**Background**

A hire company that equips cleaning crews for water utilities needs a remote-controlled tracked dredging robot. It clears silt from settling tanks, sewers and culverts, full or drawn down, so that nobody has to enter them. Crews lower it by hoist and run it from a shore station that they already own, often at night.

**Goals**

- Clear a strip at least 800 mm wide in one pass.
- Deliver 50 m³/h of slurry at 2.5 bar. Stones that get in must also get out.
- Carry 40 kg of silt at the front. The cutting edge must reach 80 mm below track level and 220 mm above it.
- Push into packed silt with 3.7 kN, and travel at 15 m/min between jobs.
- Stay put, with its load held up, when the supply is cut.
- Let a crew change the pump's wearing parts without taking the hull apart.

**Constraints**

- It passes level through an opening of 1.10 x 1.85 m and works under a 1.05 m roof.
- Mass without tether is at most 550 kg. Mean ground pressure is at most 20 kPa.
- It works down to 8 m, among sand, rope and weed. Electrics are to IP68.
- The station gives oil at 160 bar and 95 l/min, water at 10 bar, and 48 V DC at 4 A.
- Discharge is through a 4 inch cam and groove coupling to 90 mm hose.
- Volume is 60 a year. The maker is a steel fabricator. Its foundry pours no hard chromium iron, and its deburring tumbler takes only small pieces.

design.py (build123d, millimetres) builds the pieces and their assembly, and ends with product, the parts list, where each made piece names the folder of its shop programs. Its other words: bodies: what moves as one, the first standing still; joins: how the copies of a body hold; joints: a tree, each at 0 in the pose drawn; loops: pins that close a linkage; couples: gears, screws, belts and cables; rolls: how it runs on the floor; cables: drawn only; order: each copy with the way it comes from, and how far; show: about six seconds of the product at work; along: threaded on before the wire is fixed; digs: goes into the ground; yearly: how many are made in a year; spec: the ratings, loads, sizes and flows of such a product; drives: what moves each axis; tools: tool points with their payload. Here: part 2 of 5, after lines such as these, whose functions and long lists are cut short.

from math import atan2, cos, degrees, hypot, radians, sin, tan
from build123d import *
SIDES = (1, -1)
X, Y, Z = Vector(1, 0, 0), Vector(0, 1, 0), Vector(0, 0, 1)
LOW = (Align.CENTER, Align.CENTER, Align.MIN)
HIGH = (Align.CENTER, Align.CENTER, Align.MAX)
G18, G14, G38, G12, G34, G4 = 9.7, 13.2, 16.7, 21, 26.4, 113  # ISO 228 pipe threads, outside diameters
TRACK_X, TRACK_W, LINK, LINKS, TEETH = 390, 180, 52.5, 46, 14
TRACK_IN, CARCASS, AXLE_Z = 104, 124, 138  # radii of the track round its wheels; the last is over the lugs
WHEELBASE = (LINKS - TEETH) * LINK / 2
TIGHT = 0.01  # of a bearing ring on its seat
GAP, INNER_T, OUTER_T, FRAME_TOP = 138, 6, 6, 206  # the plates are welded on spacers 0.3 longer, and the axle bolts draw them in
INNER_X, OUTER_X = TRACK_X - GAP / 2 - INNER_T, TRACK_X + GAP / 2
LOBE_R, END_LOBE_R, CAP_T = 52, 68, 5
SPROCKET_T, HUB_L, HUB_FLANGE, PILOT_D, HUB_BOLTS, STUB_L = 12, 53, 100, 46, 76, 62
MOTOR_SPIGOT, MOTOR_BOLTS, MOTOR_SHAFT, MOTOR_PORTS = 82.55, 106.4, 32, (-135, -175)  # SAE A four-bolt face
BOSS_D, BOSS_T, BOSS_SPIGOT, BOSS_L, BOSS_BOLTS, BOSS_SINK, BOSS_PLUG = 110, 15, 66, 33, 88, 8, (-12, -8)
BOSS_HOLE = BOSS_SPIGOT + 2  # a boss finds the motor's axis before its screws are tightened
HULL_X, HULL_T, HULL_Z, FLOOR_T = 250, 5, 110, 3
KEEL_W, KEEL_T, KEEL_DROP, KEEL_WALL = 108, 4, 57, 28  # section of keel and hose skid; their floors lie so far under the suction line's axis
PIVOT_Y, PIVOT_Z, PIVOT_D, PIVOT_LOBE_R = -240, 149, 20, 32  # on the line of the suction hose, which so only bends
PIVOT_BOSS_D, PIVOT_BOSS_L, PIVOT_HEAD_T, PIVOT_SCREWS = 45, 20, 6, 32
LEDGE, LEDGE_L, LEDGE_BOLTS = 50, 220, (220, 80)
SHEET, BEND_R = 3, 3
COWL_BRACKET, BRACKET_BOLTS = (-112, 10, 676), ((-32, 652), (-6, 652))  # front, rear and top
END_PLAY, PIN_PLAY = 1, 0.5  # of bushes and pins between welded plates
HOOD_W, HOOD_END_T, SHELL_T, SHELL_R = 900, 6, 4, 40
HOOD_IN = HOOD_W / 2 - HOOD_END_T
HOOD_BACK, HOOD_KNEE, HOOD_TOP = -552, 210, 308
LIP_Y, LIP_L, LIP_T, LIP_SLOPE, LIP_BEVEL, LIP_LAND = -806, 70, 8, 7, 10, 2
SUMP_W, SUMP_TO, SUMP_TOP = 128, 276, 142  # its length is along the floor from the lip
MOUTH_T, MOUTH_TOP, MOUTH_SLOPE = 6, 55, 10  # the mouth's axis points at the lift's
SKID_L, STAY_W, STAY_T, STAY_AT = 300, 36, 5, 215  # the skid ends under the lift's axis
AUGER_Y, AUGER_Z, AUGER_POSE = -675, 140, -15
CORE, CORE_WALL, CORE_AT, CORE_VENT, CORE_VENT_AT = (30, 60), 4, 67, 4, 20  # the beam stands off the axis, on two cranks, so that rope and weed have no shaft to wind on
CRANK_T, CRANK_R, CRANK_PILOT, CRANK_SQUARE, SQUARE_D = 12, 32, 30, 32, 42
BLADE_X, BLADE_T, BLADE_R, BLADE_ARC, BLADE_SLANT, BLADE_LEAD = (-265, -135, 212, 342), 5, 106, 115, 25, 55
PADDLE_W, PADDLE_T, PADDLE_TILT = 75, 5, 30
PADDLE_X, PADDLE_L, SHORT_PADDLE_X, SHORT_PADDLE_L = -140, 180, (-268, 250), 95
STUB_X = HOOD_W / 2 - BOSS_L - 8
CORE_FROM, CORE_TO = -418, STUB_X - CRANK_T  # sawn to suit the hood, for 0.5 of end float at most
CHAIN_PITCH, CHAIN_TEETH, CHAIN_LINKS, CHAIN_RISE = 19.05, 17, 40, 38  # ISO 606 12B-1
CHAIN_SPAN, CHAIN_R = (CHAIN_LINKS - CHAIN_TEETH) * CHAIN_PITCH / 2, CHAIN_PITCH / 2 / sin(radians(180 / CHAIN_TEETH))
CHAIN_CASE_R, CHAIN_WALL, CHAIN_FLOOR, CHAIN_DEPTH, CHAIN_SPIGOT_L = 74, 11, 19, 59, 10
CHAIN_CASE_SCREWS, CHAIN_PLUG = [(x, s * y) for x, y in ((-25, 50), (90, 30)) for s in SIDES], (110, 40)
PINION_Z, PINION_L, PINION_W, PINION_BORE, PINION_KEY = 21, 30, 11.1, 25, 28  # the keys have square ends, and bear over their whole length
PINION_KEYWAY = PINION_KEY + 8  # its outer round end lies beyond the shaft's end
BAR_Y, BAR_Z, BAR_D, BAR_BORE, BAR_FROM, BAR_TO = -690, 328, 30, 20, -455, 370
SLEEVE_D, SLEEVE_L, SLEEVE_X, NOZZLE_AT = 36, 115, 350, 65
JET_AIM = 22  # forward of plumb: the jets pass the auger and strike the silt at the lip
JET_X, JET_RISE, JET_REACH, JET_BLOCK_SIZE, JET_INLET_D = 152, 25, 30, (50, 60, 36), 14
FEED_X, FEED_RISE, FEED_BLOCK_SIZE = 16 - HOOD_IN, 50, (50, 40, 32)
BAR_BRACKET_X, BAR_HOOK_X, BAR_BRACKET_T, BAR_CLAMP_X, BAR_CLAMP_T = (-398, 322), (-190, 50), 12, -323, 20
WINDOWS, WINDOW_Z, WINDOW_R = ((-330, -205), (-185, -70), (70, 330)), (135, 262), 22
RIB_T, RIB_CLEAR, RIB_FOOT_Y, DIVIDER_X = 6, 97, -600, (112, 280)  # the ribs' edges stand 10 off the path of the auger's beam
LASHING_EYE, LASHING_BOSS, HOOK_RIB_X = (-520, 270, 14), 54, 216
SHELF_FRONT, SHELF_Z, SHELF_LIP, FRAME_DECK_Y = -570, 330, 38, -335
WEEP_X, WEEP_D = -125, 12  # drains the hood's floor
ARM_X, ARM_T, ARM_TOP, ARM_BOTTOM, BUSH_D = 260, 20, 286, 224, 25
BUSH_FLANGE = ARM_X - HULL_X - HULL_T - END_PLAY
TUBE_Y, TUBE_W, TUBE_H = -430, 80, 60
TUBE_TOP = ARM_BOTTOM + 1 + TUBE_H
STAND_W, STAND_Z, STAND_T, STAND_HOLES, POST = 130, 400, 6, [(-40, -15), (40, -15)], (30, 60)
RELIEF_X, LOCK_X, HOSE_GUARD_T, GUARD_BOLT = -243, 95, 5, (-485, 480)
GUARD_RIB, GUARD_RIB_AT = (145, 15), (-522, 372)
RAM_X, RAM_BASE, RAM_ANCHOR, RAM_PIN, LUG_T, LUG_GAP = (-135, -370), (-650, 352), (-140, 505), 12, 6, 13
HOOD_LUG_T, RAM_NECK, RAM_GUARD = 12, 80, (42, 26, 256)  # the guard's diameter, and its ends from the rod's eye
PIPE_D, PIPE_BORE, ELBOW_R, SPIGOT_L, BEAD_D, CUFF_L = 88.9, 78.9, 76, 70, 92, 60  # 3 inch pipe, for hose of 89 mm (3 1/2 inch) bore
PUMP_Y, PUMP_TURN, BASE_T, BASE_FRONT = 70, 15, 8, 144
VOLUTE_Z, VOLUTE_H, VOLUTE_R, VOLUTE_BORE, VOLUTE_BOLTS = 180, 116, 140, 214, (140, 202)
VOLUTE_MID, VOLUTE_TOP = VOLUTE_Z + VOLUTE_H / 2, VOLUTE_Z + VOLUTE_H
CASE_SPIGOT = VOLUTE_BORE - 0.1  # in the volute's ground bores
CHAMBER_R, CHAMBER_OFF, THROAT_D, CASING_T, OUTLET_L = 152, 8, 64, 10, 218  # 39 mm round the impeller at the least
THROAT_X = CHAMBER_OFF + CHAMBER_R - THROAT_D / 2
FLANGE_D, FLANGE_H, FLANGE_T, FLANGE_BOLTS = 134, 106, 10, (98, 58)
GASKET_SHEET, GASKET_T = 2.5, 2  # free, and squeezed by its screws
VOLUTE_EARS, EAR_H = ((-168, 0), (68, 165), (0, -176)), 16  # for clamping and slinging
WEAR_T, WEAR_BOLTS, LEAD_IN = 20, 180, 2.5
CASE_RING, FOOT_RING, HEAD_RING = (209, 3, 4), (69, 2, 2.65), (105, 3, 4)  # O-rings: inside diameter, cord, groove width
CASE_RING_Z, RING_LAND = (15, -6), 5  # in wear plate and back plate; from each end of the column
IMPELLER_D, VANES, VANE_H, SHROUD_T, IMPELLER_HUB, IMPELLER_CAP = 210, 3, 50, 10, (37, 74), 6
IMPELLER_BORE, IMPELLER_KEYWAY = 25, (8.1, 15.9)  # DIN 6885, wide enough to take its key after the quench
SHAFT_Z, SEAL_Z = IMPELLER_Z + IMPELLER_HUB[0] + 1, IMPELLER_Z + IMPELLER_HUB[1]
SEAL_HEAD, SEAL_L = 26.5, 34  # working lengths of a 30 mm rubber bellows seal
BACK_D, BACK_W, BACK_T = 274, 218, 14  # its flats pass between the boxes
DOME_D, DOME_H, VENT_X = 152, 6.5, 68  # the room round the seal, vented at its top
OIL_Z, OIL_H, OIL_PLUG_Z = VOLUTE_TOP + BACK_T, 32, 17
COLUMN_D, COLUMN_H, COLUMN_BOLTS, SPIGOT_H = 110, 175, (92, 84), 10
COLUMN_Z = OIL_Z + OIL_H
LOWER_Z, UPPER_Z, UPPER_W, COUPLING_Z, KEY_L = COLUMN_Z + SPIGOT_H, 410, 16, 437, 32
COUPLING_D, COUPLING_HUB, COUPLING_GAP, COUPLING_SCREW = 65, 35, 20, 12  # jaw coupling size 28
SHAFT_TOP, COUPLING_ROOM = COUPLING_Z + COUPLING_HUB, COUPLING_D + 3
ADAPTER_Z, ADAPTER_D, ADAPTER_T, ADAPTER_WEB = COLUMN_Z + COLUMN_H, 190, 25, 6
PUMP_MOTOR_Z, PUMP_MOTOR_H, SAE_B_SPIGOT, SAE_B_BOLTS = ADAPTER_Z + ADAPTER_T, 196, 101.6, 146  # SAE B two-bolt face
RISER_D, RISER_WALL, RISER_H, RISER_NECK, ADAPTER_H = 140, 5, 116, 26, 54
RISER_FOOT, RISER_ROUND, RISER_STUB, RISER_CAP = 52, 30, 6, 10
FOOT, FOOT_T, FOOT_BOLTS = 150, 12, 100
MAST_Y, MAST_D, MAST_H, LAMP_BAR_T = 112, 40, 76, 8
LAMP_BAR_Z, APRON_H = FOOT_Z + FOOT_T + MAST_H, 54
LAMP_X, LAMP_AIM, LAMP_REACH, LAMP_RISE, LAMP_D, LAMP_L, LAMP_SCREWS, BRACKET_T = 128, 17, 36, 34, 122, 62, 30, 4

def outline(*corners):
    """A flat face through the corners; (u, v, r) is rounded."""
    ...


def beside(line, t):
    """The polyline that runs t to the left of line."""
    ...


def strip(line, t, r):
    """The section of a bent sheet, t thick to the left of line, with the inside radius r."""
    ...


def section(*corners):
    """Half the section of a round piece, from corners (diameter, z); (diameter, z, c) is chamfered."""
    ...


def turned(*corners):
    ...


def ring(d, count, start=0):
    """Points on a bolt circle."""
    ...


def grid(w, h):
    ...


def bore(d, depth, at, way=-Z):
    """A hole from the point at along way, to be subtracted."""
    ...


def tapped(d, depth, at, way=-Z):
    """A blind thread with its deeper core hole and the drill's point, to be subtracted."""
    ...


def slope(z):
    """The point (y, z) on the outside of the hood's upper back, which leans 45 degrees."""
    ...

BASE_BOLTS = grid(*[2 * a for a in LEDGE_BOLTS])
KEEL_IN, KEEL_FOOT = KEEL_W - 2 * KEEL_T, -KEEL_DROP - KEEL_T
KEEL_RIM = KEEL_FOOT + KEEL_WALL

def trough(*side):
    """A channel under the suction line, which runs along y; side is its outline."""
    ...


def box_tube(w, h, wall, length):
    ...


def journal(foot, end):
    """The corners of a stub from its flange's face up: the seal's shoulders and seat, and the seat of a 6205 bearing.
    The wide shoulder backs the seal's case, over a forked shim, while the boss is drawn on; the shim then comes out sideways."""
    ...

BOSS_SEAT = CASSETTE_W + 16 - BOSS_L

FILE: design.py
def make_cowl_bracket():  # the discharge hose's guy rope is tied here
    front, rear, top = COWL_BRACKET
    with BuildPart() as bracket:
        extrude(Plane.YZ.offset(-rear) * strip([(-36, 0), (0, 0), (0, 40)], SHEET, BEND_R), rear - front)
        add(bore(16, SHEET, (-front - 20, 0, 22), -Y), mode=Mode.SUBTRACT)
        add([bore(9, SHEET, (-y, z - top, 0), Z) for y, z in BRACKET_BOLTS], mode=Mode.SUBTRACT)
    return bracket.part


# ---------------------------------------------------------------- hood, lift frame and auger

LIP = Pos(0, LIP_Y, 2) * Rot(LIP_SLOPE, 0, 0)


def on_floor(along, above=0):
    """The point (y, z) so far from the lip along the underside of the hood's floor, and so far above it."""
    return tuple((LIP * Pos(0, along, above)).position)[1:]


SHELL = [on_floor(LIP_L), on_floor(180), (HOOD_BACK, 72), (HOOD_BACK, HOOD_KNEE), slope(HOOD_TOP)]
SKID = Pos(0, *on_floor(SUMP_TO, SHELL_T)) * Rot(MOUTH_SLOPE, 0, 0) * Pos(0, MOUTH_T, KEEL_DROP)


def on_skid(along, above):
    """The point (y, z) so far behind the mouth plate along the suction line, and so far above its axis."""
    return tuple((SKID * Pos(0, along, above)).position)[1:]


def make_hood_shell():
    sill, (y, z) = WINDOW_Z[0], slope(WINDOW_Z[1])
    with BuildPart() as shell:
        extrude(Plane.YZ * strip(SHELL, SHELL_T, SHELL_R), HOOD_IN, both=True)
        for left, right in WINDOWS:  # water runs out here as the hood rises
            extrude(Plane.YZ.offset(left) * outline((HOOD_BACK + 10, sill), (HOOD_BACK + 10, z + 10), (y + 10, z + 10), (y - 10, z - 10), (y - 10, sill)), right - left, mode=Mode.SUBTRACT)
        across = [e for e in shell.edges() if abs(e.length - SHELL_T) < 0.01 and abs(e.center().X) < HOOD_IN - 1]
        fillet([e for e in across if min(abs(e.center().Z - level) for level in WINDOW_Z) < SHELL_T], WINDOW_R)
        notch = outline(on_floor(0, -10), on_floor(SUMP_TO + 20, -10), (HOOD_BACK + 10, SUMP_TOP), (LIP_Y, SUMP_TOP))
        extrude(Plane.YZ * notch, SUMP_W / 2, both=True, mode=Mode.SUBTRACT)  # for the sump
        low, high = [Vector(WEEP_X, *p) for p in SHELL[1:3]]
        add(bore(WEEP_D, SHELL_T, low + (high - low) / 3, X.cross(high - low)), mode=Mode.SUBTRACT)
    return shell.part


def make_sump_floor():  # carries the hood's floor on to the mouth
    with BuildPart() as floor:
        Box(SUMP_W, SUMP_TO - LIP_L, SHELL_T, align=(Align.CENTER, Align.MIN, Align.MIN))
    return floor.part


def make_sump_cheek():
    inside, foot = beside(SHELL, SHELL_T), on_floor(SUMP_TO, SHELL_T)
    head = (foot[0] - (SUMP_TOP - foot[1]) * tan(radians(MOUTH_SLOPE)), SUMP_TOP)
    with BuildPart() as cheek:
        extrude(outline(on_floor(182, SHELL_T), foot, head, (inside[2][0], SUMP_TOP), (*inside[2], SHELL_R), on_floor(182, SHELL_T + 2)), SHELL_T)
    return cheek.part


def make_hose_skid():  # carries the hood's floor on under the suction hose, up to the keel
    with BuildPart() as skid:
        add(trough((0, KEEL_FOOT), (SKID_L, KEEL_FOOT), (SKID_L, KEEL_RIM, 6), (0, KEEL_RIM)))
        add(bore(14, KEEL_T, (0, 14, KEEL_FOOT), Z), mode=Mode.SUBTRACT)  # drain
    return skid.part


def make_skid_stay():  # props the skid's tail on the cross tube
    w, lap, top = STAY_W / 2, KEEL_FOOT + 3 * KEEL_T, TUBE_TOP - TUBE_H
    with BuildPart() as stay:
        extrude(outline(on_skid(STAY_AT - w, lap), on_skid(STAY_AT + w, lap), (TUBE_Y + 10 + w, top), (TUBE_Y + 10 - w, top)), STAY_T)
    return stay.part


def make_mouth_plate():  # its bar keeps stones over 35 mm out
    with BuildPart() as plate:
        with BuildSketch():
            Circle(PIPE_BORE / 2)
            Rectangle(9, PIPE_D, mode=Mode.SUBTRACT)
        mouth = extrude(amount=MOUTH_T, mode=Mode.PRIVATE)
        extrude(outline((-SUMP_W / 2, KEEL_FOOT), (SUMP_W / 2, KEEL_FOOT), (SUMP_W / 2, MOUTH_TOP), (-SUMP_W / 2, MOUTH_TOP)), MOUTH_T)
        add(mouth, mode=Mode.SUBTRACT)
    return plate.part


def make_hood_lip():
    with BuildPart() as lip:
        extrude(Plane.YZ * outline((0, 0), (LIP_L, 0), (LIP_L, LIP_T), (LIP_BEVEL, LIP_T), (0, LIP_LAND)), HOOD_IN, both=True)
    return lip.part


def hood_end(bar_d, bore_d, holes):
    """holes are (diameter, points about the auger's axis)."""
    with BuildPart() as end:
        with BuildSketch():
            add(outline((-812, -0.5, 6), (-625, 16, 110), (-544, 68, 70), (-544, 213, 70), (-693, 368, 25), (-838, 140, 8)))
            with Locations((BAR_Y, BAR_Z)):
                Circle(bar_d / 2 + 0.2, mode=Mode.SUBTRACT)
            with Locations((AUGER_Y, AUGER_Z)):
                Circle(bore_d / 2, mode=Mode.SUBTRACT)
                for d, points in holes:
                    with Locations(*points):
                        Circle(d / 2, mode=Mode.SUBTRACT)
        extrude(amount=HOOD_END_T)
    return end.part


def make_left_hood_end():
    return hood_end(SLEEVE_D, BOSS_HOLE, [(9, ring(BOSS_BOLTS, 4, 45))])


END_SCREWS, SINK_D = [tuple(Vector(p).rotate(Axis.Z, CHAIN_RISE))[:2] for p in CHAIN_CASE_SCREWS], 18


def right_end_blank():
    return hood_end(BAR_D, BOSS_SPIGOT + 0.3, [])


def make_right_hood_end():
    with BuildPart() as end:
        add(right_end_blank())
        with Locations(*[(AUGER_Y + y, AUGER_Z + z, HOOD_END_T) for y, z in END_SCREWS]):
            CounterSinkHole(4.5, SINK_D / 2, HOOD_END_T, 90)
    return end.part


def make_end_rib():
    with BuildPart() as rib:
        with BuildSketch():
            with Locations((-785, 132)):
                SlotOverall(90, 12, rotation=38)
        extrude(amount=RIB_T)
    return rib.part


INSIDE = beside(SHELL, SHELL_T)
RIB_NECK = [(-706, BAR_Z, 3), (-706, 302, 10), (-640, 270, 40), (RIB_FOOT_Y, 225, 40)]


def under_brow(z):
    """The point (y, z) on the inside of the hood's upper back, across from slope(z)."""
    return tuple(Vector(slope(z)) - Vector(1, 1).normalized() * SHELL_T)[:2]


def inner_rib(front, *back):
    """A plate from the jet bar, which lies in its saddle, down to the floor; the auger's beam passes in its hollow."""
    with BuildPart() as rib:
        with BuildSketch():
            add(outline(*back, INSIDE[4], (-672, BAR_Z, 3), *front))
            with Locations((BAR_Y, BAR_Z)):
                Circle(BAR_D / 2 + 0.2, mode=Mode.SUBTRACT)
            with Locations((AUGER_Y, AUGER_Z)):
                Circle(RIB_CLEAR, mode=Mode.SUBTRACT)
        extrude(amount=RIB_T)
    return rib.part


RIB_TOE = (RIB_FOOT_Y, INSIDE[1][1] + (RIB_FOOT_Y - INSIDE[1][0]) * (INSIDE[2][1] - INSIDE[1][1]) / (INSIDE[2][0] - INSIDE[1][0]))


def make_hood_rib():  # backs the outer cylinder's lug
    return inner_rib(RIB_NECK, RIB_TOE, (*INSIDE[2], SHELL_R + 0.5), (*INSIDE[3], SHELL_R + 0.5))


def divider(*tail):
    """A rib whose tail passes the window."""
    sill, top = WINDOW_Z[0], WINDOW_Z[1] - 7
    return inner_rib(RIB_NECK, RIB_TOE, (*INSIDE[2], SHELL_R + 0.5), (INSIDE[2][0], sill), (HOOD_BACK + 20, sill, 20), *tail, (TUBE_Y - TUBE_W / 2, top), under_brow(top + 3))


def make_divider():  # leads the lip's load into the cross tube
    under = TUBE_TOP - TUBE_H
    return divider((TUBE_Y + 10, under - 15, 6), (TUBE_Y + 10, under), (TUBE_Y - TUBE_W / 2, under, 5))


def make_side_divider():  # laps the left arm
    return divider((TUBE_Y + 20, ARM_BOTTOM + 4, 10), (TUBE_Y + 20, WINDOW_Z[1] - 7, 10))


def make_middle_divider():  # stands in the sump, where it parts the stream to the two halves of the mouth; its nose turns lumps aside
    foot = on_floor(SUMP_TO, SHELL_T)
    head = (foot[0] - (SUMP_TOP - 3 - foot[1]) * tan(radians(MOUTH_SLOPE)), SUMP_TOP - 3)
    nose = [(-706, BAR_Z, 3), (-724, 295, 30), (-708, 236, 6), (-676, 268, 20), (RIB_FOOT_Y - 22, 235, 20), (RIB_FOOT_Y, 180)]
    return inner_rib(nose, on_floor(208, SHELL_T), foot, head, (INSIDE[2][0], head[1]), (*INSIDE[3], SHELL_R + 0.5))


JETS, JET_PITCH = 7, 110  # evenly spaced from the nozzle on, and clear of the welds of saddles and blocks
JET_HOLES = [SLEEVE_X + NOZZLE_AT - k * JET_PITCH - BAR_FROM for k in range(JETS, 0, -1)]
JET_INLETS, JET_OUT = [(x - BAR_FROM, X.rotate(Axis.Z, rise)) for x, rise in ((JET_X, JET_RISE), (FEED_X, FEED_RISE))], -Y.rotate(Axis.Z, -JET_AIM)


def make_jet_bar():
    with BuildPart() as bar:
        with BuildSketch():
            Circle(BAR_D / 2)
            Circle(BAR_BORE / 2, mode=Mode.SUBTRACT)
        extrude(amount=BAR_TO - BAR_FROM)
        add(bore(22, 14, (0, 0, 0), Z), mode=Mode.SUBTRACT)  # M22 x 1.5 plug
        add([bore(3, BAR_D / 2, (0, 0, z), JET_OUT) for z in JET_HOLES], mode=Mode.SUBTRACT)
        add([bore(JET_INLET_D, BAR_D / 2, (0, 0, z), way) for z, way in JET_INLETS], mode=Mode.SUBTRACT)
    return bar.part


def bar_bracket(*back):
    """A saddle that ties the jet bar to the hood's brow, with a nose below that shields the jets."""
    with BuildPart() as bracket:
        with BuildSketch():
            add(outline(under_brow(288), INSIDE[4], *back, (-712, BAR_Z + 4, 4), (-714, 280, 8), (-692, 280, 8), (-688, 298, 6)))
            with Locations((BAR_Y, BAR_Z)):
                Circle(BAR_D / 2 + 0.2, mode=Mode.SUBTRACT)
        extrude(amount=BAR_BRACKET_T)
    return bracket.part


def make_bar_bracket():
    return bar_bracket((-668, BAR_Z + 4, 4))


BAR_HORN = [(-655, 326, 8), (-606, 346, 6), (-612, 364, 8), (-660, 350, 10)]


def make_bar_hook():  # a lashing strap lies under its horn
    return bar_bracket(*BAR_HORN, (-672, BAR_Z + 4))


def make_bar_clamp():  # holds the bar against the pull of the front hose
    with BuildPart() as clamp:
        extrude(outline(under_brow(288), INSIDE[4], *BAR_HORN[:3], (-713, 350, 14), (-713, 290, 10), (-680, 290, 10)), BAR_CLAMP_T)
        add(bore(BAR_D + 0.4, BAR_CLAMP_T, (BAR_Y, BAR_Z, BAR_CLAMP_T)), mode=Mode.SUBTRACT)
    return clamp.part


def bar_block(size):
    """An inlet of the jet bar, with a G1/2 port along x."""
    with BuildPart() as block:
        with Locations((JET_REACH, 0, 0)):
            Box(*size, align=(Align.MAX, Align.CENTER, Align.CENTER))
        Cylinder(BAR_D / 2 + 0.1, size[2], mode=Mode.SUBTRACT)
        add([bore(19, JET_REACH, (JET_REACH, 0, 0), -X), bore(G12, 14, (JET_REACH, 0, 0), -X)], mode=Mode.SUBTRACT)
    return block.part


def make_jet_block():
    return bar_block(JET_BLOCK_SIZE)


def make_feed_block():
    return bar_block(FEED_BLOCK_SIZE)


def make_flush_sleeve():
    socket = BAR_TO - SLEEVE_X
    with BuildPart() as sleeve:
        revolve(section((BAR_D + 0.2, 0, 0.5), (SLEEVE_D, 0, 0.5), (SLEEVE_D, SLEEVE_L, 1.5), (22, SLEEVE_L), (22, SLEEVE_L - 14), (20.5, SLEEVE_L - 14), (20.5, socket), (BAR_D + 0.2, socket)), Axis.Z)
        add(bore(8, SLEEVE_D / 2, (0, 0, NOZZLE_AT), -Y), mode=Mode.SUBTRACT)
    return sleeve.part


def cylinder_lug(*foot):
    y, z = RAM_BASE
    with BuildPart() as lug:
        with BuildSketch():
            add(outline(*foot, (y + 14, z - 18, 10), (y + 13, z + 13, 12), (y - 13, z + 13, 12), (y - 13, z - 20, 10), slope(HOOD_TOP - 1)))
            with Locations(RAM_BASE):
                Circle(RAM_PIN / 2 + 0.1, mode=Mode.SUBTRACT)
        extrude(amount=HOOD_LUG_T)
    return lug.part


def make_cylinder_lug():
    return cylinder_lug(slope(250), (-586, 262))


RIB_FOOT = [slope(250), (TUBE_Y - TUBE_W / 2, 250), (TUBE_Y - TUBE_W / 2, TUBE_TOP, 5.5), (TUBE_Y + 32, TUBE_TOP)]


def make_long_lug():  # leads the inner cylinder's pull past the windows, into the cross tube
    return cylinder_lug(*RIB_FOOT, (TUBE_Y + 32, TUBE_TOP + 12, 6), (-590, 308, 40))


def make_lift_arm():
    low = PIVOT_Z - PIVOT_LOBE_R
    with BuildPart() as arm:
        with BuildSketch():
            add(outline(slope(ARM_BOTTOM), (PIVOT_Y - 75, ARM_BOTTOM, 50), (PIVOT_Y - 28, low, 28), (PIVOT_Y + 24, low, 28), (-72, ARM_TOP, 20), slope(ARM_TOP)))
            add(outline((PIVOT_Y - 45, 254, 12), (PIVOT_Y + 4, PIVOT_Z + 20, 12), (-142, 254, 12)), mode=Mode.SUBTRACT)
            with Locations((PIVOT_Y, PIVOT_Z)):
                Circle(BUSH_D / 2, mode=Mode.SUBTRACT)
        extrude(amount=ARM_T)
    return arm.part


def make_pivot_bush():  # pressed in 0.07 tight, which closes its bore as much
    inner, outer = PIVOT_D + 0.12, BUSH_D + 0.07
    with BuildPart() as bush:
        revolve(section((inner, -BUSH_FLANGE), (38, -BUSH_FLANGE), (38, 0), (outer, 0), (outer, ARM_T, 0.8), (inner, ARM_T, 0.5)), Axis.Z)
    return bush.part


PIVOT_HEAD_X = HULL_X - PIVOT_BOSS_L
PIVOT_L, GREASE_AT = INNER_X + INNER_T - PIVOT_HEAD_X - PIN_PLAY, ARM_X + ARM_T / 2 - PIVOT_HEAD_X
RAM_GRIP = LUG_GAP + 2 * LUG_T


def make_pivot_pin():  # screwed to its boss, so that only the greased bush wears; z = 0 is under its head
    d = PIVOT_D - 0.04
    with BuildPart() as pin:
        revolve(section((0, PIVOT_HEAD_T), (PIVOT_BOSS_D, PIVOT_HEAD_T, 1), (PIVOT_BOSS_D, 0), (d, 0), (d, -PIVOT_L, 1), (0, -PIVOT_L)), Axis.Z)
        add([bore(6.6, PIVOT_HEAD_T, (*p, 0), Z) for p in ring(PIVOT_SCREWS, 2)], mode=Mode.SUBTRACT)
        add([bore(G18, 8, (0, 0, PIVOT_HEAD_T)), bore(8.8, PIVOT_HEAD_T + GREASE_AT + 2, (0, 0, PIVOT_HEAD_T)), bore(3, d / 2, (0, 0, -GREASE_AT), Y)], mode=Mode.SUBTRACT)
    return pin.part


PIN_GROOVE = (11.5, 1.1)  # DIN 471


def make_cylinder_pin():  # z = 0 is under its head
    d, z, (root, w) = RAM_PIN - 0.05, -RAM_GRIP - PIN_PLAY, PIN_GROOVE
    with BuildPart() as pin:
        revolve(section((0, 3), (RAM_PIN + 5, 3, 0.8), (RAM_PIN + 5, 0), (d, 0), (d, z), (root, z), (root, z - w), (d, z - w), (d, z - 4, 0.8), (0, z - 4)), Axis.Z)
    return pin.part


def make_cross_tube():
    with BuildPart() as tube:
        add(box_tube(TUBE_W, TUBE_H, 3, 2 * ARM_X))
        add(bore(5, 3, (0, -TUBE_H / 2, ARM_X), Y), mode=Mode.SUBTRACT)  # vent
    return tube.part


def lift_rib(*top):
    """A rib from the hood's brow onto the cross tube."""
    with BuildPart() as rib:
        extrude(outline(*RIB_FOOT, *top), RIB_T)
    return rib.part


FRAME_DECK_Z = TUBE_TOP - 6


def make_frame_rib():  # carries the frame's deck, and has a lashing eye at each end
    back = TUBE_Y + TUBE_W / 2
    with BuildPart() as rib:
        add(lift_rib((back + 1, TUBE_TOP, 5), (back + 1, FRAME_DECK_Z), (FRAME_DECK_Y + 1, FRAME_DECK_Z, 4), (FRAME_DECK_Y + 1, 215, 10), (-250, 250, 20), (-250, 324, 12), (-555, 302, 25), (-580, 280, 15), slope(280)))
        add([bore(LASHING_EYE[2], RIB_T, (*p, RIB_T)) for p in (LASHING_EYE[:2], (-268, 306))], mode=Mode.SUBTRACT)
    return rib.part


def make_eye_boss():  # doubles the rib round its lashing eye
    return turned((LASHING_EYE[2], 0), (LASHING_BOSS, 0), (LASHING_BOSS, RIB_T), (LASHING_EYE[2], RIB_T))


def make_hook_rib():  # the jet hoses are hung in its hook for transport
    with BuildPart() as rib:
        add(lift_rib((-372, TUBE_TOP + 8, 6), (-385, 322, 8), (-404, 322, 4), (-418, 352, 8), (-446, 352, 12), (-450, 312, 10), (-515, 294, 20), (-535, 266, 15), slope(272)))
        with BuildSketch():
            with Locations((-410, 330)):
                SlotOverall(48, 20, rotation=20)
        extrude(amount=RIB_T, mode=Mode.SUBTRACT)
    return rib.part


def make_frame_deck():  # makes one box of the arms and the cross tube, and keeps silt off the suction hose
    with BuildPart() as deck:
        extrude(Plane.YZ * strip([(FRAME_DECK_Y, FRAME_DECK_Z - 28), (FRAME_DECK_Y, FRAME_DECK_Z), (TUBE_Y + TUBE_W / 2, FRAME_DECK_Z)], SHEET, 1.5 * SHEET), ARM_X, both=True)
    return deck.part


def make_crest_rib():  # its ear guards the lift valve's cartridges
    return lift_rib((TUBE_Y + 32, 345, 15), (-498, 385, 10), (-498, 466, 12), (-544, 460, 28), (-556, 392, 12), (-632, 404, 20), (-660, 372, 30), (-696, 360, 8), (-696, 347), (-668, 340, 8), slope(HOOD_TOP - 1))


def make_valve_post():
    return box_tube(*POST, 3, STAND_Z - STAND_T - TUBE_TOP)


def make_valve_stand():
    with BuildPart() as stand:
        with BuildSketch():
            RectangleRounded(STAND_W, TUBE_W - 8, 6)
            Circle(4, mode=Mode.SUBTRACT)  # vents the post
            with Locations(*STAND_HOLES):
                Circle(3, mode=Mode.SUBTRACT)
        extrude(amount=-STAND_T)
    return stand.part


def make_valve_shelf():  # a pocket that braces the lift valve's post on the crest rib
    back = TUBE_Y - POST[1] / 2
    with BuildPart() as shelf:
        extrude(Plane.YZ * strip([(SHELF_FRONT, SHELF_Z + SHELF_LIP), (SHELF_FRONT, SHELF_Z), (back, SHELF_Z), (back, STAND_Z - 10)], SHEET, BEND_R), DIVIDER_X[0] - RIB_T / 2)
        add(bore(16, SHEET, (55, back - 20, SHELF_Z), Z), mode=Mode.SUBTRACT)  # drain
    return shelf.part


def make_shelf_cheek():  # closes the pocket; its round ear guards the lift valve's underside
    back = TUBE_Y - POST[1] / 2
    with BuildPart() as cheek:
        extrude(outline((SHELF_FRONT, SHELF_Z, 6), (back, SHELF_Z, 6), (back, STAND_Z - 10, 4), (-500, STAND_Z - 10, 4), (-500, 428, 22), (-556, 428, 28), (-548, 385, 10), (SHELF_FRONT, SHELF_Z + SHELF_LIP, 6)), SHELL_T)
    return cheek.part


MOTOR_YZ = tuple(Vector(AUGER_Y, AUGER_Z) + X.rotate(Axis.Z, CHAIN_RISE) * CHAIN_SPAN)[:2]


def make_hose_guard():
    front, rear, knee, t = -532, -345, 520, HOSE_GUARD_T
    with BuildPart() as guard:
        extrude(Plane.YZ * outline(slope(226), (-468, 244), (-335, 400, 30), (-315, 466, 20), (rear, knee - 10), (rear, knee), (front, knee), (front, 498), (-572, 498, 15), (-562, 378, 15), (-632, 352, 15), slope(HOOD_TOP - 6)), t)
        extrude(Plane.XZ.offset(-rear) * strip([(t, knee), (t, knee + 15), (-22, 578)], t, t), rear - front)
        add([bore(9, t, (0, *GUARD_BOLT), X), bore(128, t, (0, *MOTOR_YZ), X)], mode=Mode.SUBTRACT)  # the auger's motor passes its foot
    return guard.part


def make_guard_rib():  # stiffens the front edge of the hose guard
    length, h = GUARD_RIB
    with BuildPart() as rib:
        extrude(outline((0, 0), (h, 0, 8), (h, length, 8), (0, length)), HOSE_GUARD_T)
    return rib.part


def make_suction_spigot():  # the hose is clamped behind its bead
    with BuildPart() as spigot:
        revolve(section((PIPE_BORE, 0), (PIPE_D, 0), (PIPE_D, SPIGOT_L - 14), (BEAD_D, SPIGOT_L - 13), (BEAD_D, SPIGOT_L - 5), (PIPE_D - 1, SPIGOT_L), (PIPE_BORE, SPIGOT_L)), Axis.Z)
    return spigot.part


def make_auger_core():
    with BuildPart() as core:
        add(box_tube(*CORE, CORE_WALL, CORE_TO - CORE_FROM))
        add(bore(CORE_VENT, CORE_WALL, (CORE[0] / 2, 0, CORE_VENT_AT), -X), mode=Mode.SUBTRACT)  # vent for welding
    return core.part


def crank(hole):
    """An end of the auger, which closes its beam."""
    tip, w = CORE_AT + CORE[0] / 2 + 4, CORE[1] / 2 + 4
    with BuildPart() as arm:
        with BuildSketch():
            add(outline((-CRANK_R, -CRANK_R + 2, CRANK_R - 4), (tip, -w, 10), (tip, w, 10), (-CRANK_R, CRANK_R - 2, CRANK_R - 4)))
            add(hole, mode=Mode.SUBTRACT)
        extrude(amount=CRANK_T)
    return arm.part


def make_left_crank():
    return crank(Face(Wire.make_circle(CRANK_PILOT / 2 + 0.1)))


def make_right_crank():  # takes the square of the auger's shaft
    return crank(outline(*[(*p, 2) for p in ring((CRANK_SQUARE + 0.3) * 2 ** 0.5, 4)]))


def make_crank_cap():  # draws the crank onto the shaft's shoulder
    return turned((9, 0), (48, 0), (48, CAP_T, 2), (SINK_D, CAP_T), (9, CAP_T - (SINK_D - 9) / 2))


AUGER_STUB_L = HOOD_W / 2 + BOSS_SEAT - STUB_X


def make_auger_stub():  # welded into the left crank, in line with the square of the right one
    with BuildPart() as stub:
        revolve(section((0, -CRANK_T), (CRANK_PILOT, -CRANK_T, 1), (CRANK_PILOT, 0), *journal(0, AUGER_STUB_L)), Axis.Z)
    return stub.part


SHAFT_OUT = HOOD_W / 2 + CORE_FROM - CRANK_T  # from the crank to the hood's outer face
CHAIN_SEAT = BOSS_L + BOSS_SEAT - CHAIN_SPIGOT_L
PINION_MID, PINION_END = PINION_Z + PINION_L / 2, PINION_Z + PINION_L - 1
SHAFT_TAPS = (17, 14)  # depths of the M8 threads at the crank and at the sprocket


def make_auger_shaft():  # z = 0 bears on the right crank; a DIN 6885 key 8 x 7 drives it
    seat, end, square = SHAFT_OUT + CHAIN_SEAT, SHAFT_OUT + PINION_END, CRANK_T - 1
    with BuildPart() as shaft:
        revolve(section((0, -square), (SQUARE_D, -square), (SQUARE_D, 0), *journal(0, seat)[:-2], (25 + TIGHT, seat), (24.98, seat + 2), (24.98, end, 1), (0, end)), Axis.Z)
        with BuildSketch():
            Circle(SQUARE_D)
            Rectangle(CRANK_SQUARE, CRANK_SQUARE, rotation=45, mode=Mode.SUBTRACT)
        extrude(amount=-square, mode=Mode.SUBTRACT)
        with BuildSketch(Plane.YZ.offset(8.5)):
            with Locations((0, SHAFT_OUT + PINION_MID)):
                SlotOverall(PINION_KEYWAY, 8, rotation=90)
        extrude(amount=5, mode=Mode.SUBTRACT)
        add([tapped(8, SHAFT_TAPS[0], (0, 0, -square), Z), tapped(8, SHAFT_TAPS[1], (0, 0, end))], mode=Mode.SUBTRACT)
    return shaft.part


def blade(*edge):
    """A piece of a screw flight, which is threaded aslant on the beam; edge is its inner side."""
    stretch = 1 / cos(radians(BLADE_SLANT))
    corners = [Vector(CORE_AT + a * CORE[0] / 2, b * CORE[1] / 2).rotate(Axis.Z, -BLADE_LEAD) for a, b in ((1, 1), (-1, 1), (-1, -1), (1, -1))]
    with BuildSketch() as hole:
        add(outline(*[(p.X, p.Y * stretch, 6) for p in corners]))
        offset(amount=1.05)
    with BuildPart() as flight:
        with BuildSketch() as plan:
            with Locations((BLADE_R - BLADE_ARC, 0)):
                Circle(BLADE_ARC)
            add(outline(*edge, (130, edge[-1][1]), (130, edge[0][1])), mode=Mode.INTERSECT)
            rim = [v for v in plan.vertices() if abs(hypot(v.X + BLADE_ARC - BLADE_R, v.Y) - BLADE_ARC) < 0.01 and abs(v.Y) > 1]
            fillet(rim, 6)
            add(hole.sketch, mode=Mode.SUBTRACT)
        extrude(amount=BLADE_T / 2, both=True)
    return flight.part


def make_long_blade():
    return blade((86, 110), (43, 0, 60), (-16, -62, 20), (-16, -125))


def make_short_blade():
    return blade((120, -38), (42, -2, 16), (-20, -58, 30), (-50, -125))


# A paddle leans on the beam's rounded corner, and presses the silt out toward the floor and the mouth
PADDLE = Pos(CORE_AT - CORE[0] / 2 + 2 * CORE_WALL, CORE[1] / 2 - 2 * CORE_WALL) * Rot(0, 0, -PADDLE_TILT) * Pos(-2 * CORE_WALL, 6)


def paddle(length):
    with BuildPart() as plate:
        extrude(Plane.YZ * outline((0, 0), (0, length), (-PADDLE_W, length, 4), (-PADDLE_W, 0, 4)), -PADDLE_T)
    return plate.part


def make_paddle():
    return paddle(PADDLE_L)


def make_short_paddle():
    return paddle(SHORT_PADDLE_L)


def make_paddle_gusset():
    face, flat = CORE_AT - CORE[0] / 2, CORE[1] / 2 - 2 * CORE_WALL
    with BuildPart() as gusset:
        extrude(outline(*[tuple((PADDLE * Pos(0, -along)).position)[:2] for along in (20, PADDLE_W - 6)], (face, -flat), (face, flat - 10)), PADDLE_T)
    return gusset.part


def chain_loop(r):
    """The outline that runs r round both sprockets."""
    with BuildSketch(mode=Mode.PRIVATE) as loop:
        with Locations((CHAIN_SPAN / 2, 0)):
            SlotCenterToCenter(CHAIN_SPAN, 2 * r)
    return loop.sketch


RIM_R = CHAIN_CASE_R - CHAIN_WALL / 2
COVER_SCREWS = [*ring(2 * RIM_R, 6, 90)[:4], *[(CHAIN_SPAN + x, y) for x, y in ring(2 * RIM_R, 6, -90)[:4]], *[(k * CHAIN_SPAN / 3, s * RIM_R) for k in (1, 2) for s in SIDES]]
AUGER_MOTOR_BOLTS = [(CHAIN_SPAN + x, y) for x, y in ring(MOTOR_BOLTS, 4, 45)]
CHAIN_BORES, CHAIN_TAPS = (52 - TIGHT, 44, MOTOR_SPIGOT + 0.05), (12, 13)  # bearing seat, its shoulder, motor's seat; depths of the M8 and M5 threads


def make_chain_case():  # an oil bath that carries the auger's right bearing, a 6205, and its motor, on an SAE A face; z = 0 lies on the hood's end
    seat, shoulder, motor = CHAIN_BORES
    mouth = seat + 2 * tan(radians(30))
    with BuildPart() as case:
        extrude(chain_loop(CHAIN_CASE_R), CHAIN_DEPTH)
        extrude(Plane.XY.offset(CHAIN_FLOOR) * chain_loop(CHAIN_CASE_R - CHAIN_WALL), CHAIN_DEPTH, mode=Mode.SUBTRACT)
        Cylinder(BOSS_SPIGOT / 2, CHAIN_SPIGOT_L, align=HIGH)
        add(turned((0, -CHAIN_SPIGOT_L), (mouth, -CHAIN_SPIGOT_L), (seat, 1 - CHAIN_SPIGOT_L), (seat, CHAIN_SEAT), (shoulder, CHAIN_SEAT), (shoulder, CHAIN_FLOOR), (0, CHAIN_FLOOR)), mode=Mode.SUBTRACT)
        add([bore(motor, CHAIN_FLOOR, (CHAIN_SPAN, 0, 0), Z), *[bore(10, CHAIN_FLOOR, (*p, 0), Z) for p in AUGER_MOTOR_BOLTS]], mode=Mode.SUBTRACT)
        add([tapped(8, CHAIN_TAPS[0], (*p, 0), Z) for p in CHAIN_CASE_SCREWS] + [tapped(5, CHAIN_TAPS[1], (*p, CHAIN_DEPTH)) for p in COVER_SCREWS], mode=Mode.SUBTRACT)
        add(bore(G18, CHAIN_WALL, (CHAIN_PLUG[0], -CHAIN_CASE_R, CHAIN_PLUG[1]), Y), mode=Mode.SUBTRACT)
    return case.part


def chain_lid(t, opening=0):
    with BuildPart() as lid:
        extrude(chain_loop(CHAIN_CASE_R), t)
        if opening:
            extrude(chain_loop(opening), t, mode=Mode.SUBTRACT)
        add([bore(5.5, t, (*p, t)) for p in COVER_SCREWS], mode=Mode.SUBTRACT)
    return lid.part


def make_chain_cover():
    return chain_lid(SHEET)

def make_chain_gasket():
    return chain_lid(GASKET_SHEET, CHAIN_CASE_R - CHAIN_WALL - 1)


# ---------------------------------------------------------------- slurry pump


def make_pump_base():  # it is the roof of the keel, which is welded under it
    with BuildPart() as base:
        with BuildSketch() as plan:
            Circle(VOLUTE_R + 3)
            RectangleRounded(2 * HULL_X - 20, LEDGE_L - 20, 15)
            fillet([v for v in plan.vertices() if abs(v.X) < VOLUTE_R and abs(v.Y) > 1], 60)
            RectangleRounded(KEEL_W + 16, BASE_FRONT, 4, align=(Align.CENTER, Align.MAX))
            Circle(PIPE_BORE / 2, mode=Mode.SUBTRACT)
            with Locations((-172, 0), (172, 0)):
                SlotOverall(110, 70, rotation=90, mode=Mode.SUBTRACT)
            with Locations(*BASE_BOLTS):
                Circle(4, mode=Mode.SUBTRACT)
            with Locations(*grid(*VOLUTE_BOLTS), *ring(WEAR_BOLTS, 3, 90)):
                Circle(4.5, mode=Mode.SUBTRACT)
        extrude(amount=-BASE_T)
    return base.part


def chamber(wall):
    """The off-centre chamber of the volute and its throat, wall larger all round."""
    r = THROAT_D / 2 + wall
    with BuildPart() as body:
        with Locations((CHAMBER_OFF, 0, 0)):
            Cylinder(CHAMBER_R + wall, 2 * r)
        fillet(body.edges().filter_by(GeomType.CIRCLE), r - 0.5)
        add(Solid.make_cone(r - 2, PIPE_BORE / 2 + wall, OUTLET_L - 2 * bool(wall), Plane((THROAT_X, 0, 0), z_dir=-Y)))
        add(Solid.make_cone(r - 2, r - 12, 12, Plane((THROAT_X, 0, 0), z_dir=Y)))
    return body.part


def volute_body(stock=0):
    """The outside of the casting, parted at z = 0, with stock on the faces that are machined."""
    h, draft = VOLUTE_H / 2 + stock, tan(radians(2))
    face = [(0, OUTLET_L + stock + 2 * bool(stock)), (FLANGE_D, OUTLET_L + stock)]
    with BuildPart() as body:
        revolve(section((0, -h), (2 * (VOLUTE_R - h * draft), -h), (2 * VOLUTE_R, 0), (2 * (VOLUTE_R - h * draft), h), (0, h)), Axis.Z)
        add(chamber(CASING_T))
        add([Pos(*p) * turned((0, -EAR_H / 2), (43, -EAR_H / 2), (44, 0), (43, EAR_H / 2), (0, EAR_H / 2)) for p in VOLUTE_EARS])
        flange = turned(*face[::-1], (0, OUTLET_L - 19), (FLANGE_D, OUTLET_L - 15)) & Solid.make_box(FLANGE_D + 2, FLANGE_H, 2 * OUTLET_L, Plane((-FLANGE_D / 2 - 1, -FLANGE_H / 2, 0)))
        add(Plane((THROAT_X, 0, 0), X, -Y) * flange)
    return body.part


VOLUTE_TAPS = [tuple(Vector(p).rotate(Axis.Z, -PUMP_TURN))[:2] for p in grid(*VOLUTE_BOLTS)]


def make_volute():
    with BuildPart() as volute:
        add(volute_body())
        add(chamber(0), mode=Mode.SUBTRACT)
        h, mouth = VOLUTE_H / 2, VOLUTE_BORE + 2 * LEAD_IN * tan(radians(30))  # the O-rings enter on a lead-in
        add(turned((0, -h), (mouth, -h), (VOLUTE_BORE, LEAD_IN - h), (VOLUTE_BORE, h - LEAD_IN), (mouth, h), (0, h)), mode=Mode.SUBTRACT)
        add([tapped(8, 14, (*p, s * VOLUTE_H / 2), -s * Z) for s in SIDES for p in VOLUTE_TAPS], mode=Mode.SUBTRACT)
        add([bore(8, 19, (THROAT_X + u, -OUTLET_L, v), Y) for u, v in grid(*FLANGE_BOLTS)], mode=Mode.SUBTRACT)
        add([bore(8.5, EAR_H, (*p, EAR_H / 2)) for p in VOLUTE_EARS], mode=Mode.SUBTRACT)
    return volute.part


def ring_groove(o_ring, bore_d, z):
    """The root diameter and the flanks of a groove that squeezes the O-ring by a fifth in this bore."""
    _, cord, width = o_ring
    return bore_d - 1.6 * cord, z - width / 2, z + width / 2


def grooved(d, root, low, high):
    return [(d, low), (root, low), (root, high), (d, high)]


WEAR_GROOVE, BACK_GROOVE = [ring_groove(CASE_RING, VOLUTE_BORE, z) for z in CASE_RING_Z]
FOOT_GROOVE, HEAD_GROOVE = ring_groove(FOOT_RING, 72, RING_LAND), ring_groove(HEAD_RING, COLUMN_D, COLUMN_H - RING_LAND)


def make_wear_plate():
    with BuildPart() as plate:
        revolve(section((PIPE_BORE, 0), (CASE_SPIGOT, 0), *grooved(CASE_SPIGOT, *WEAR_GROOVE), (CASE_SPIGOT, WEAR_T, 1), (PIPE_BORE, WEAR_T, 5)), Axis.Z)
        add([tapped(8, 10, (*p, 0), Z) for p in ring(WEAR_BOLTS, 3, 90)], mode=Mode.SUBTRACT)
    return plate.part


def vane(grow):
    """The plan of one backward-curved vane, grow thicker on each side."""
    with BuildSketch() as plan:
        with BuildLine():
            middle = ThreePointArc(*[Vector(r, 0).rotate(Axis.Z, a) for r, a in ((44, 0), (75, 60), (100, 108))])
        SlotArc(middle, 2 * (4 + grow))
    return plan.sketch


def impeller_body(stock=0):
    """Shroud, vanes and hub as cast, with stock on the faces that are turned; the vanes point to -z from the parting at VANE_H, and run out to the rim."""
    (low, high), back, draft = IMPELLER_HUB, VANE_H + SHROUD_T + stock, tan(radians(2))
    rim, cast = IMPELLER_D + 2 * stock, bool(stock)
    with BuildPart() as body:
        revolve(section((0, low - stock), (44 - 1.5 * stock, low - stock), (56, VANE_H), (rim + 40, VANE_H), (rim + 40, back), (52 + 2 * stock + cast, back), (52 + 2 * stock, high + stock), (0, high + stock)), Axis.Z)
        root, tip = vane(VANE_H * draft), vane(-stock * draft)
        blade = Solid.make_loft([(Pos(0, 0, z) * face).wire() for z, face in ((-stock, tip), (VANE_H, root))], ruled=True)
        with PolarLocations(0, VANES):
            add(blade)
        fillet([e for e in body.edges() if abs(e.center().Z - VANE_H) < 0.01 and not e.is_closed], 2)
        revolve(section((0, -stock), (rim - 3 * cast, -stock), (rim + cast, VANE_H), (rim - cast, high + stock), (0, high + stock)), Axis.Z, mode=Mode.INTERSECT)
    return body.part


def make_impeller():  # ground after hardening, and balanced to ISO 21940 G6.3 at the back of its shroud
    low, high = IMPELLER_HUB
    with BuildPart() as impeller:
        add(impeller_body())
        with Locations((0, 0, low)):
            Cylinder(IMPELLER_BORE / 2, high - low, align=LOW, mode=Mode.SUBTRACT)
            Box(*IMPELLER_KEYWAY[::-1], high - low, align=(Align.MIN, Align.CENTER, Align.MIN), mode=Mode.SUBTRACT)
    return impeller.part


def make_impeller_cap():
    return turned((10.5, 0), (38, 0), (38, IMPELLER_CAP), (10.5, IMPELLER_CAP))


def spigot(z):
    """The corners of the grooved spigot that stands on a face at z and enters a 72 mm bore."""
    return [(71.95, z), *grooved(71.95, FOOT_GROOVE[0], z + FOOT_GROOVE[1], z + FOOT_GROOVE[2]), (71.95, z + SPIGOT_H, 0.5)]


SEAT_FLOOR = SEAL_Z + SEAL_L - VOLUTE_TOP


def make_back_plate():  # z = 0 lies on the volute
    top = BACK_T + SPIGOT_H
    with BuildPart() as plate:
        revolve(section((DOME_D, -12, 1), (CASE_SPIGOT, -12, 1), *grooved(CASE_SPIGOT, *BACK_GROOVE), (CASE_SPIGOT, 0), (BACK_D, 0), (BACK_D, BACK_T, 1), *spigot(BACK_T),
                        (60, top), (60, SEAT_FLOOR + 4), (36, SEAT_FLOOR + 4), (36, SEAT_FLOOR), (45, SEAT_FLOOR), (45, DOME_H, 0.8), (DOME_D, DOME_H)), Axis.Z)
        Box(BACK_W, BACK_D + 2, 4 * top, mode=Mode.INTERSECT)
        add([bore(9, BACK_T, (*p, BACK_T)) for p in grid(*VOLUTE_BOLTS) + ring(COLUMN_BOLTS[0], 4, 45)], mode=Mode.SUBTRACT)
        add(bore(G14, BACK_T, (VENT_X, 0, BACK_T)), mode=Mode.SUBTRACT)
    return plate.part


def make_oil_housing():  # its oil wets the faces of the pump's seal, and a second seal keeps it from the bearings
    seal = OIL_H - 7
    with BuildPart() as housing:
        revolve(section((72, 0, 1), (COLUMN_D, 0, 1), (COLUMN_D, OIL_H, 1), *spigot(OIL_H), (62, OIL_H + SPIGOT_H), (62, OIL_H + 3), (40, OIL_H + 3), (40, OIL_H), (52, OIL_H), (52, seal, 0.8), (72, seal)), Axis.Z)
        add([bore(9, OIL_H, (*p, OIL_H)) for p in ring(COLUMN_BOLTS[0], 4, 45)], mode=Mode.SUBTRACT)
        add([bore(G18, COLUMN_D / 2, (0, 0, OIL_PLUG_Z), s * Y) for s in SIDES], mode=Mode.SUBTRACT)  # Rp1/8: to fill, and to drain and look for water
    return housing.part


UPPER_SEAT = (UPPER_Z - 6 - COLUMN_Z, UPPER_Z + UPPER_W - COLUMN_Z)
COLUMN_GROOVE, SHAFT_GROOVE = (65, UPPER_Z - 2.15 - COLUMN_Z, UPPER_Z - COLUMN_Z), (28.6, UPPER_Z + UPPER_W, UPPER_Z + UPPER_W + 1.6)  # DIN 472 and DIN 471


def make_pump_column():  # seats for a 3207 bearing, which locates the shaft, and an NU 206, in whose rollers it floats
    lower = LOWER_Z + 27 - COLUMN_Z
    with BuildPart() as column:
        revolve(section((72, 0, 1), (COLUMN_D, 0, 1), *grooved(COLUMN_D, *HEAD_GROOVE), (COLUMN_D, COLUMN_H, 1), (COUPLING_ROOM, COLUMN_H, 1), (COUPLING_ROOM, UPPER_SEAT[1] + 5), (55, UPPER_SEAT[1] + 5),
                        (55, UPPER_SEAT[1]), (62 - TIGHT, UPPER_SEAT[1]), *grooved(62 - TIGHT, *COLUMN_GROOVE)[::-1], (62 - TIGHT, UPPER_SEAT[0], 1), (65, UPPER_SEAT[0]), (65, lower), (72, lower)), Axis.Z)
        add([tapped(8, 18, (*p, z), way) for d, z, way in zip(COLUMN_BOLTS, (0, COLUMN_H), (Z, -Z)) for p in ring(d, 4, 45)], mode=Mode.SUBTRACT)
        add(bore(G14, COLUMN_D / 2, (0, 0, COUPLING_Z + COUPLING_SCREW - COLUMN_Z), Y), mode=Mode.SUBTRACT)  # Rp1/4, the way to the coupling's screw
    return column.part


def make_motor_adapter():  # SAE B two-bolt face on top
    with BuildPart() as adapter:
        revolve(section((COUPLING_ROOM, 0), (COLUMN_D + 0.05, 0), (COLUMN_D + 0.05, -SPIGOT_H, 1.5), (124, -SPIGOT_H, 1), (124, 0), (ADAPTER_D, 0, 2), (ADAPTER_D, ADAPTER_T, 1),
                        (SAE_B_SPIGOT, ADAPTER_T, 1), (SAE_B_SPIGOT, ADAPTER_WEB), (COUPLING_ROOM, ADAPTER_WEB)), Axis.Z)
        add([bore(9, ADAPTER_T, (*p, ADAPTER_T)) for p in ring(COLUMN_BOLTS[1], 4, 45)], mode=Mode.SUBTRACT)
        add([bore(13.5, ADAPTER_T, (*p, ADAPTER_T)) for p in ring(SAE_B_BOLTS, 2)], mode=Mode.SUBTRACT)
    return adapter.part


SHAFT_KEYS = ((SHAFT_Z + SEAL_Z) / 2, (COUPLING_Z + SHAFT_TOP) / 2)


def make_pump_shaft():  # z = 0 is the floor
    clip, collar, seat = LOWER_Z - 1.6, LOWER_Z + 27, LOWER_Z - 6
    lower, upper = 35 + TIGHT, 30 + TIGHT
    with BuildPart() as shaft:
        revolve(section((0, SHAFT_Z), (24.98, SHAFT_Z, 1), (24.98, SEAL_Z), (30, SEAL_Z, 0.5), (30, seat), (lower, seat, 1), (lower, clip), (33, clip), (33, LOWER_Z), (lower, LOWER_Z), (lower, collar), (42, collar),
                        (42, UPPER_Z, 3), (upper, UPPER_Z), *grooved(upper, *SHAFT_GROOVE), (upper, COUPLING_Z, 0.8), (24.98, COUPLING_Z), (24.98, SHAFT_TOP, 1), (0, SHAFT_TOP)), Axis.Z)
        with BuildSketch(Plane.YZ.offset(8.5)):
            with Locations(*[(0, z) for z in SHAFT_KEYS]):
                SlotOverall(KEY_L, 8, rotation=90)  # DIN 6885 keys 8 x 7
        extrude(amount=5, mode=Mode.SUBTRACT)
        add(tapped(10, 20, (0, 0, SHAFT_Z), Z), mode=Mode.SUBTRACT)
    return shaft.part


def pipe_flange(t):
    with BuildPart() as flange:
        with BuildSketch():
            Circle(FLANGE_D / 2)
            Rectangle(FLANGE_H, FLANGE_D + 2, mode=Mode.INTERSECT)
            Circle(PIPE_BORE / 2, mode=Mode.SUBTRACT)
            with Locations(*grid(*FLANGE_BOLTS[::-1])):
                Circle(4.5, mode=Mode.SUBTRACT)
        extrude(amount=t)
    return flange.part


def make_outlet_flange():
    return pipe_flange(FLANGE_T)


def make_outlet_gasket():
    return pipe_flange(GASKET_SHEET)


RISER_KNEE = RISER_STUB + (RISER_ROUND ** 2 - (RISER_ROUND - (RISER_D - PIPE_D) / 2) ** 2) ** 0.5  # where the bowl's round ends


def make_riser_foot():
    stub, rim = (PIPE_D / 2, RISER_STUB), (RISER_D / 2, RISER_KNEE)
    with BuildPart() as foot:
        with BuildSketch(Plane.XZ):
            with BuildLine():
                Polyline(rim, (RISER_D / 2, RISER_FOOT), (RISER_D / 2 - RISER_WALL, RISER_FOOT), (RISER_D / 2 - RISER_WALL, RISER_KNEE), (PIPE_BORE / 2, RISER_STUB + 5), (PIPE_BORE / 2, 0), (PIPE_D / 2, 0), stub)
                RadiusArc(stub, rim, -RISER_ROUND)
            make_face()
        revolve(axis=Axis.Z)
    return foot.part


def make_riser():
    return sleeve(RISER_D - 2 * RISER_WALL, RISER_D, 0, RISER_H - RISER_FOOT - RISER_CAP)


def make_riser_neck():  # G4 male thread, from z = 0 up
    with BuildPart() as neck:
        revolve(section((100, -RISER_CAP, 4), (RISER_D, -RISER_CAP), (RISER_D, 0, 3), (G4 - 4, 0), (G4 - 4, 5), (G4, 5), (G4, RISER_NECK, 2), (100, RISER_NECK)), Axis.Z)
    return neck.part


# ---------------------------------------------------------------- mast


def make_mast_foot():
    with BuildPart() as foot:
        with BuildSketch():
            RectangleRounded(FOOT, FOOT + 10, 30)
            with Locations(*grid(FOOT_BOLTS, FOOT_BOLTS)):
                Circle(4.5, mode=Mode.SUBTRACT)
        extrude(amount=FOOT_T)
    return foot.part


def make_mast():
    with BuildPart() as mast:
        revolve(section((0, 0), (MAST_D, 0, 1), (MAST_D, MAST_H, 1), (0, MAST_H)), Axis.Z)
        add(tapped(10, 20, (0, 0, MAST_H)), mode=Mode.SUBTRACT)
    return mast.part


def make_lamp_bar():
    with BuildPart() as bar:
        with BuildSketch():
            SlotCenterToCenter(2 * LAMP_X, 40)
            Circle(5.5, mode=Mode.SUBTRACT)
            with Locations((-LAMP_X, 0), (LAMP_X, 0)):
                Circle(4, mode=Mode.SUBTRACT)
        extrude(amount=LAMP_BAR_T)
    return bar.part


def make_lamp_apron():
    with BuildPart() as apron:
        w, back = LAMP_X - 8, MAST_D / 2 + SHEET + 1  # inside the swivel screws
        extrude(strip([(w, -12), (w, back), (-w, back), (-w, -12)], SHEET, BEND_R), -APRON_H)
    return apron.part


def make_lamp_bracket():
    with BuildPart() as bracket:
        extrude(Plane.YZ * strip([(-LAMP_REACH, 48), (-LAMP_REACH, 0), (16, 0)], BRACKET_T, BRACKET_T), 24, both=True)
        add(bore(9, BRACKET_T, (0, 0, BRACKET_T)), mode=Mode.SUBTRACT)
        add([bore(5.5, BRACKET_T, (s * LAMP_SCREWS / 2, -LAMP_REACH, LAMP_RISE), Y) for s in SIDES], mode=Mode.SUBTRACT)
    return bracket.part


# ---------------------------------------------------------------- bought units

HORN = (10, 22)  # guide horns, from the track's middle plane


def make_rubber_track():  # in the (x, y) plane about the sprocket's axis, z across
    def station(links):
        """Where the track is, so many links on from the top of the sprocket; +y of it points outward."""
        turn, straight = TEETH / 2, WHEELBASE / LINK
        half, k = divmod(links, LINKS / 2)
        place = Rot(0, 0, -180 * k / turn) if k <= turn else Pos(-(k - turn) * LINK, 0) * Rot(0, 0, 180)
        return Pos(-straight * LINK, 0) * Rot(0, 0, 180) * place if half else place

    lug = outline((-17, CARCASS - 3), (17, CARCASS - 3), (7, AXLE_Z), (-7, AXLE_Z))
    horn = outline((-5, TRACK_IN - 20), (5, TRACK_IN - 20), (11, TRACK_IN + 1), (-11, TRACK_IN + 1))
    hole = outline((-15, TRACK_IN - 5), (15, TRACK_IN - 5), (15, AXLE_Z), (-15, AXLE_Z))
    with BuildPart() as track:
        with BuildSketch():
            with Locations((-WHEELBASE / 2, 0)):
                SlotCenterToCenter(WHEELBASE, 2 * CARCASS)
                SlotCenterToCenter(WHEELBASE, 2 * TRACK_IN, mode=Mode.SUBTRACT)
        extrude(amount=TRACK_W / 2, both=True)
        add([Solid.extrude(Pos(0, 0, s * 9) * station(k + (s < 0) / 2) * lug, (0, 0, s * (TRACK_W / 2 - 11))) for s in SIDES for k in range(LINKS)])
        add([Solid.extrude(Pos(0, 0, s * HORN[0]) * station(k + 0.5) * horn, (0, 0, s * (HORN[1] - HORN[0]))) for s in SIDES for k in range(LINKS)])
        add([Solid.extrude(Pos(0, 0, -8) * station(k) * hole, (0, 0, 16)) for k in range(LINKS)], mode=Mode.SUBTRACT)
    return track.part


def sleeve(inner, outer, z0, z1):
    return turned((inner, z0), (outer, z0), (outer, z1), (inner, z1))


def holes_for(threads):
    return [bore(d, depth, at, way) for d, depth, at, way in threads]


def orbital_shaft(collar):
    """The hub's seat begins at collar, and the shaft's shoulder lies 2 behind it."""
    with BuildPart() as shaft:
        revolve(section((0, collar - 50), (40, collar - 50), (40, collar - 2), (MOTOR_SHAFT - 0.02, collar - 2), (MOTOR_SHAFT - 0.02, collar + HUB_L, 1), (0, collar + HUB_L)), Axis.Z)
        with BuildSketch(Plane.YZ.offset(12)):
            with Locations((0, collar + HUB_L / 2)):
                SlotOverall(45, 9.98, rotation=90)
        extrude(amount=7)
    return shaft.part


TRAVEL_PORTS = [(G12, 14, (0, 52, z), -Y) for z in MOTOR_PORTS]
AUGER_PORTS = [(G38, 12, (48, s * 18, -45), -X) for s in SIDES]
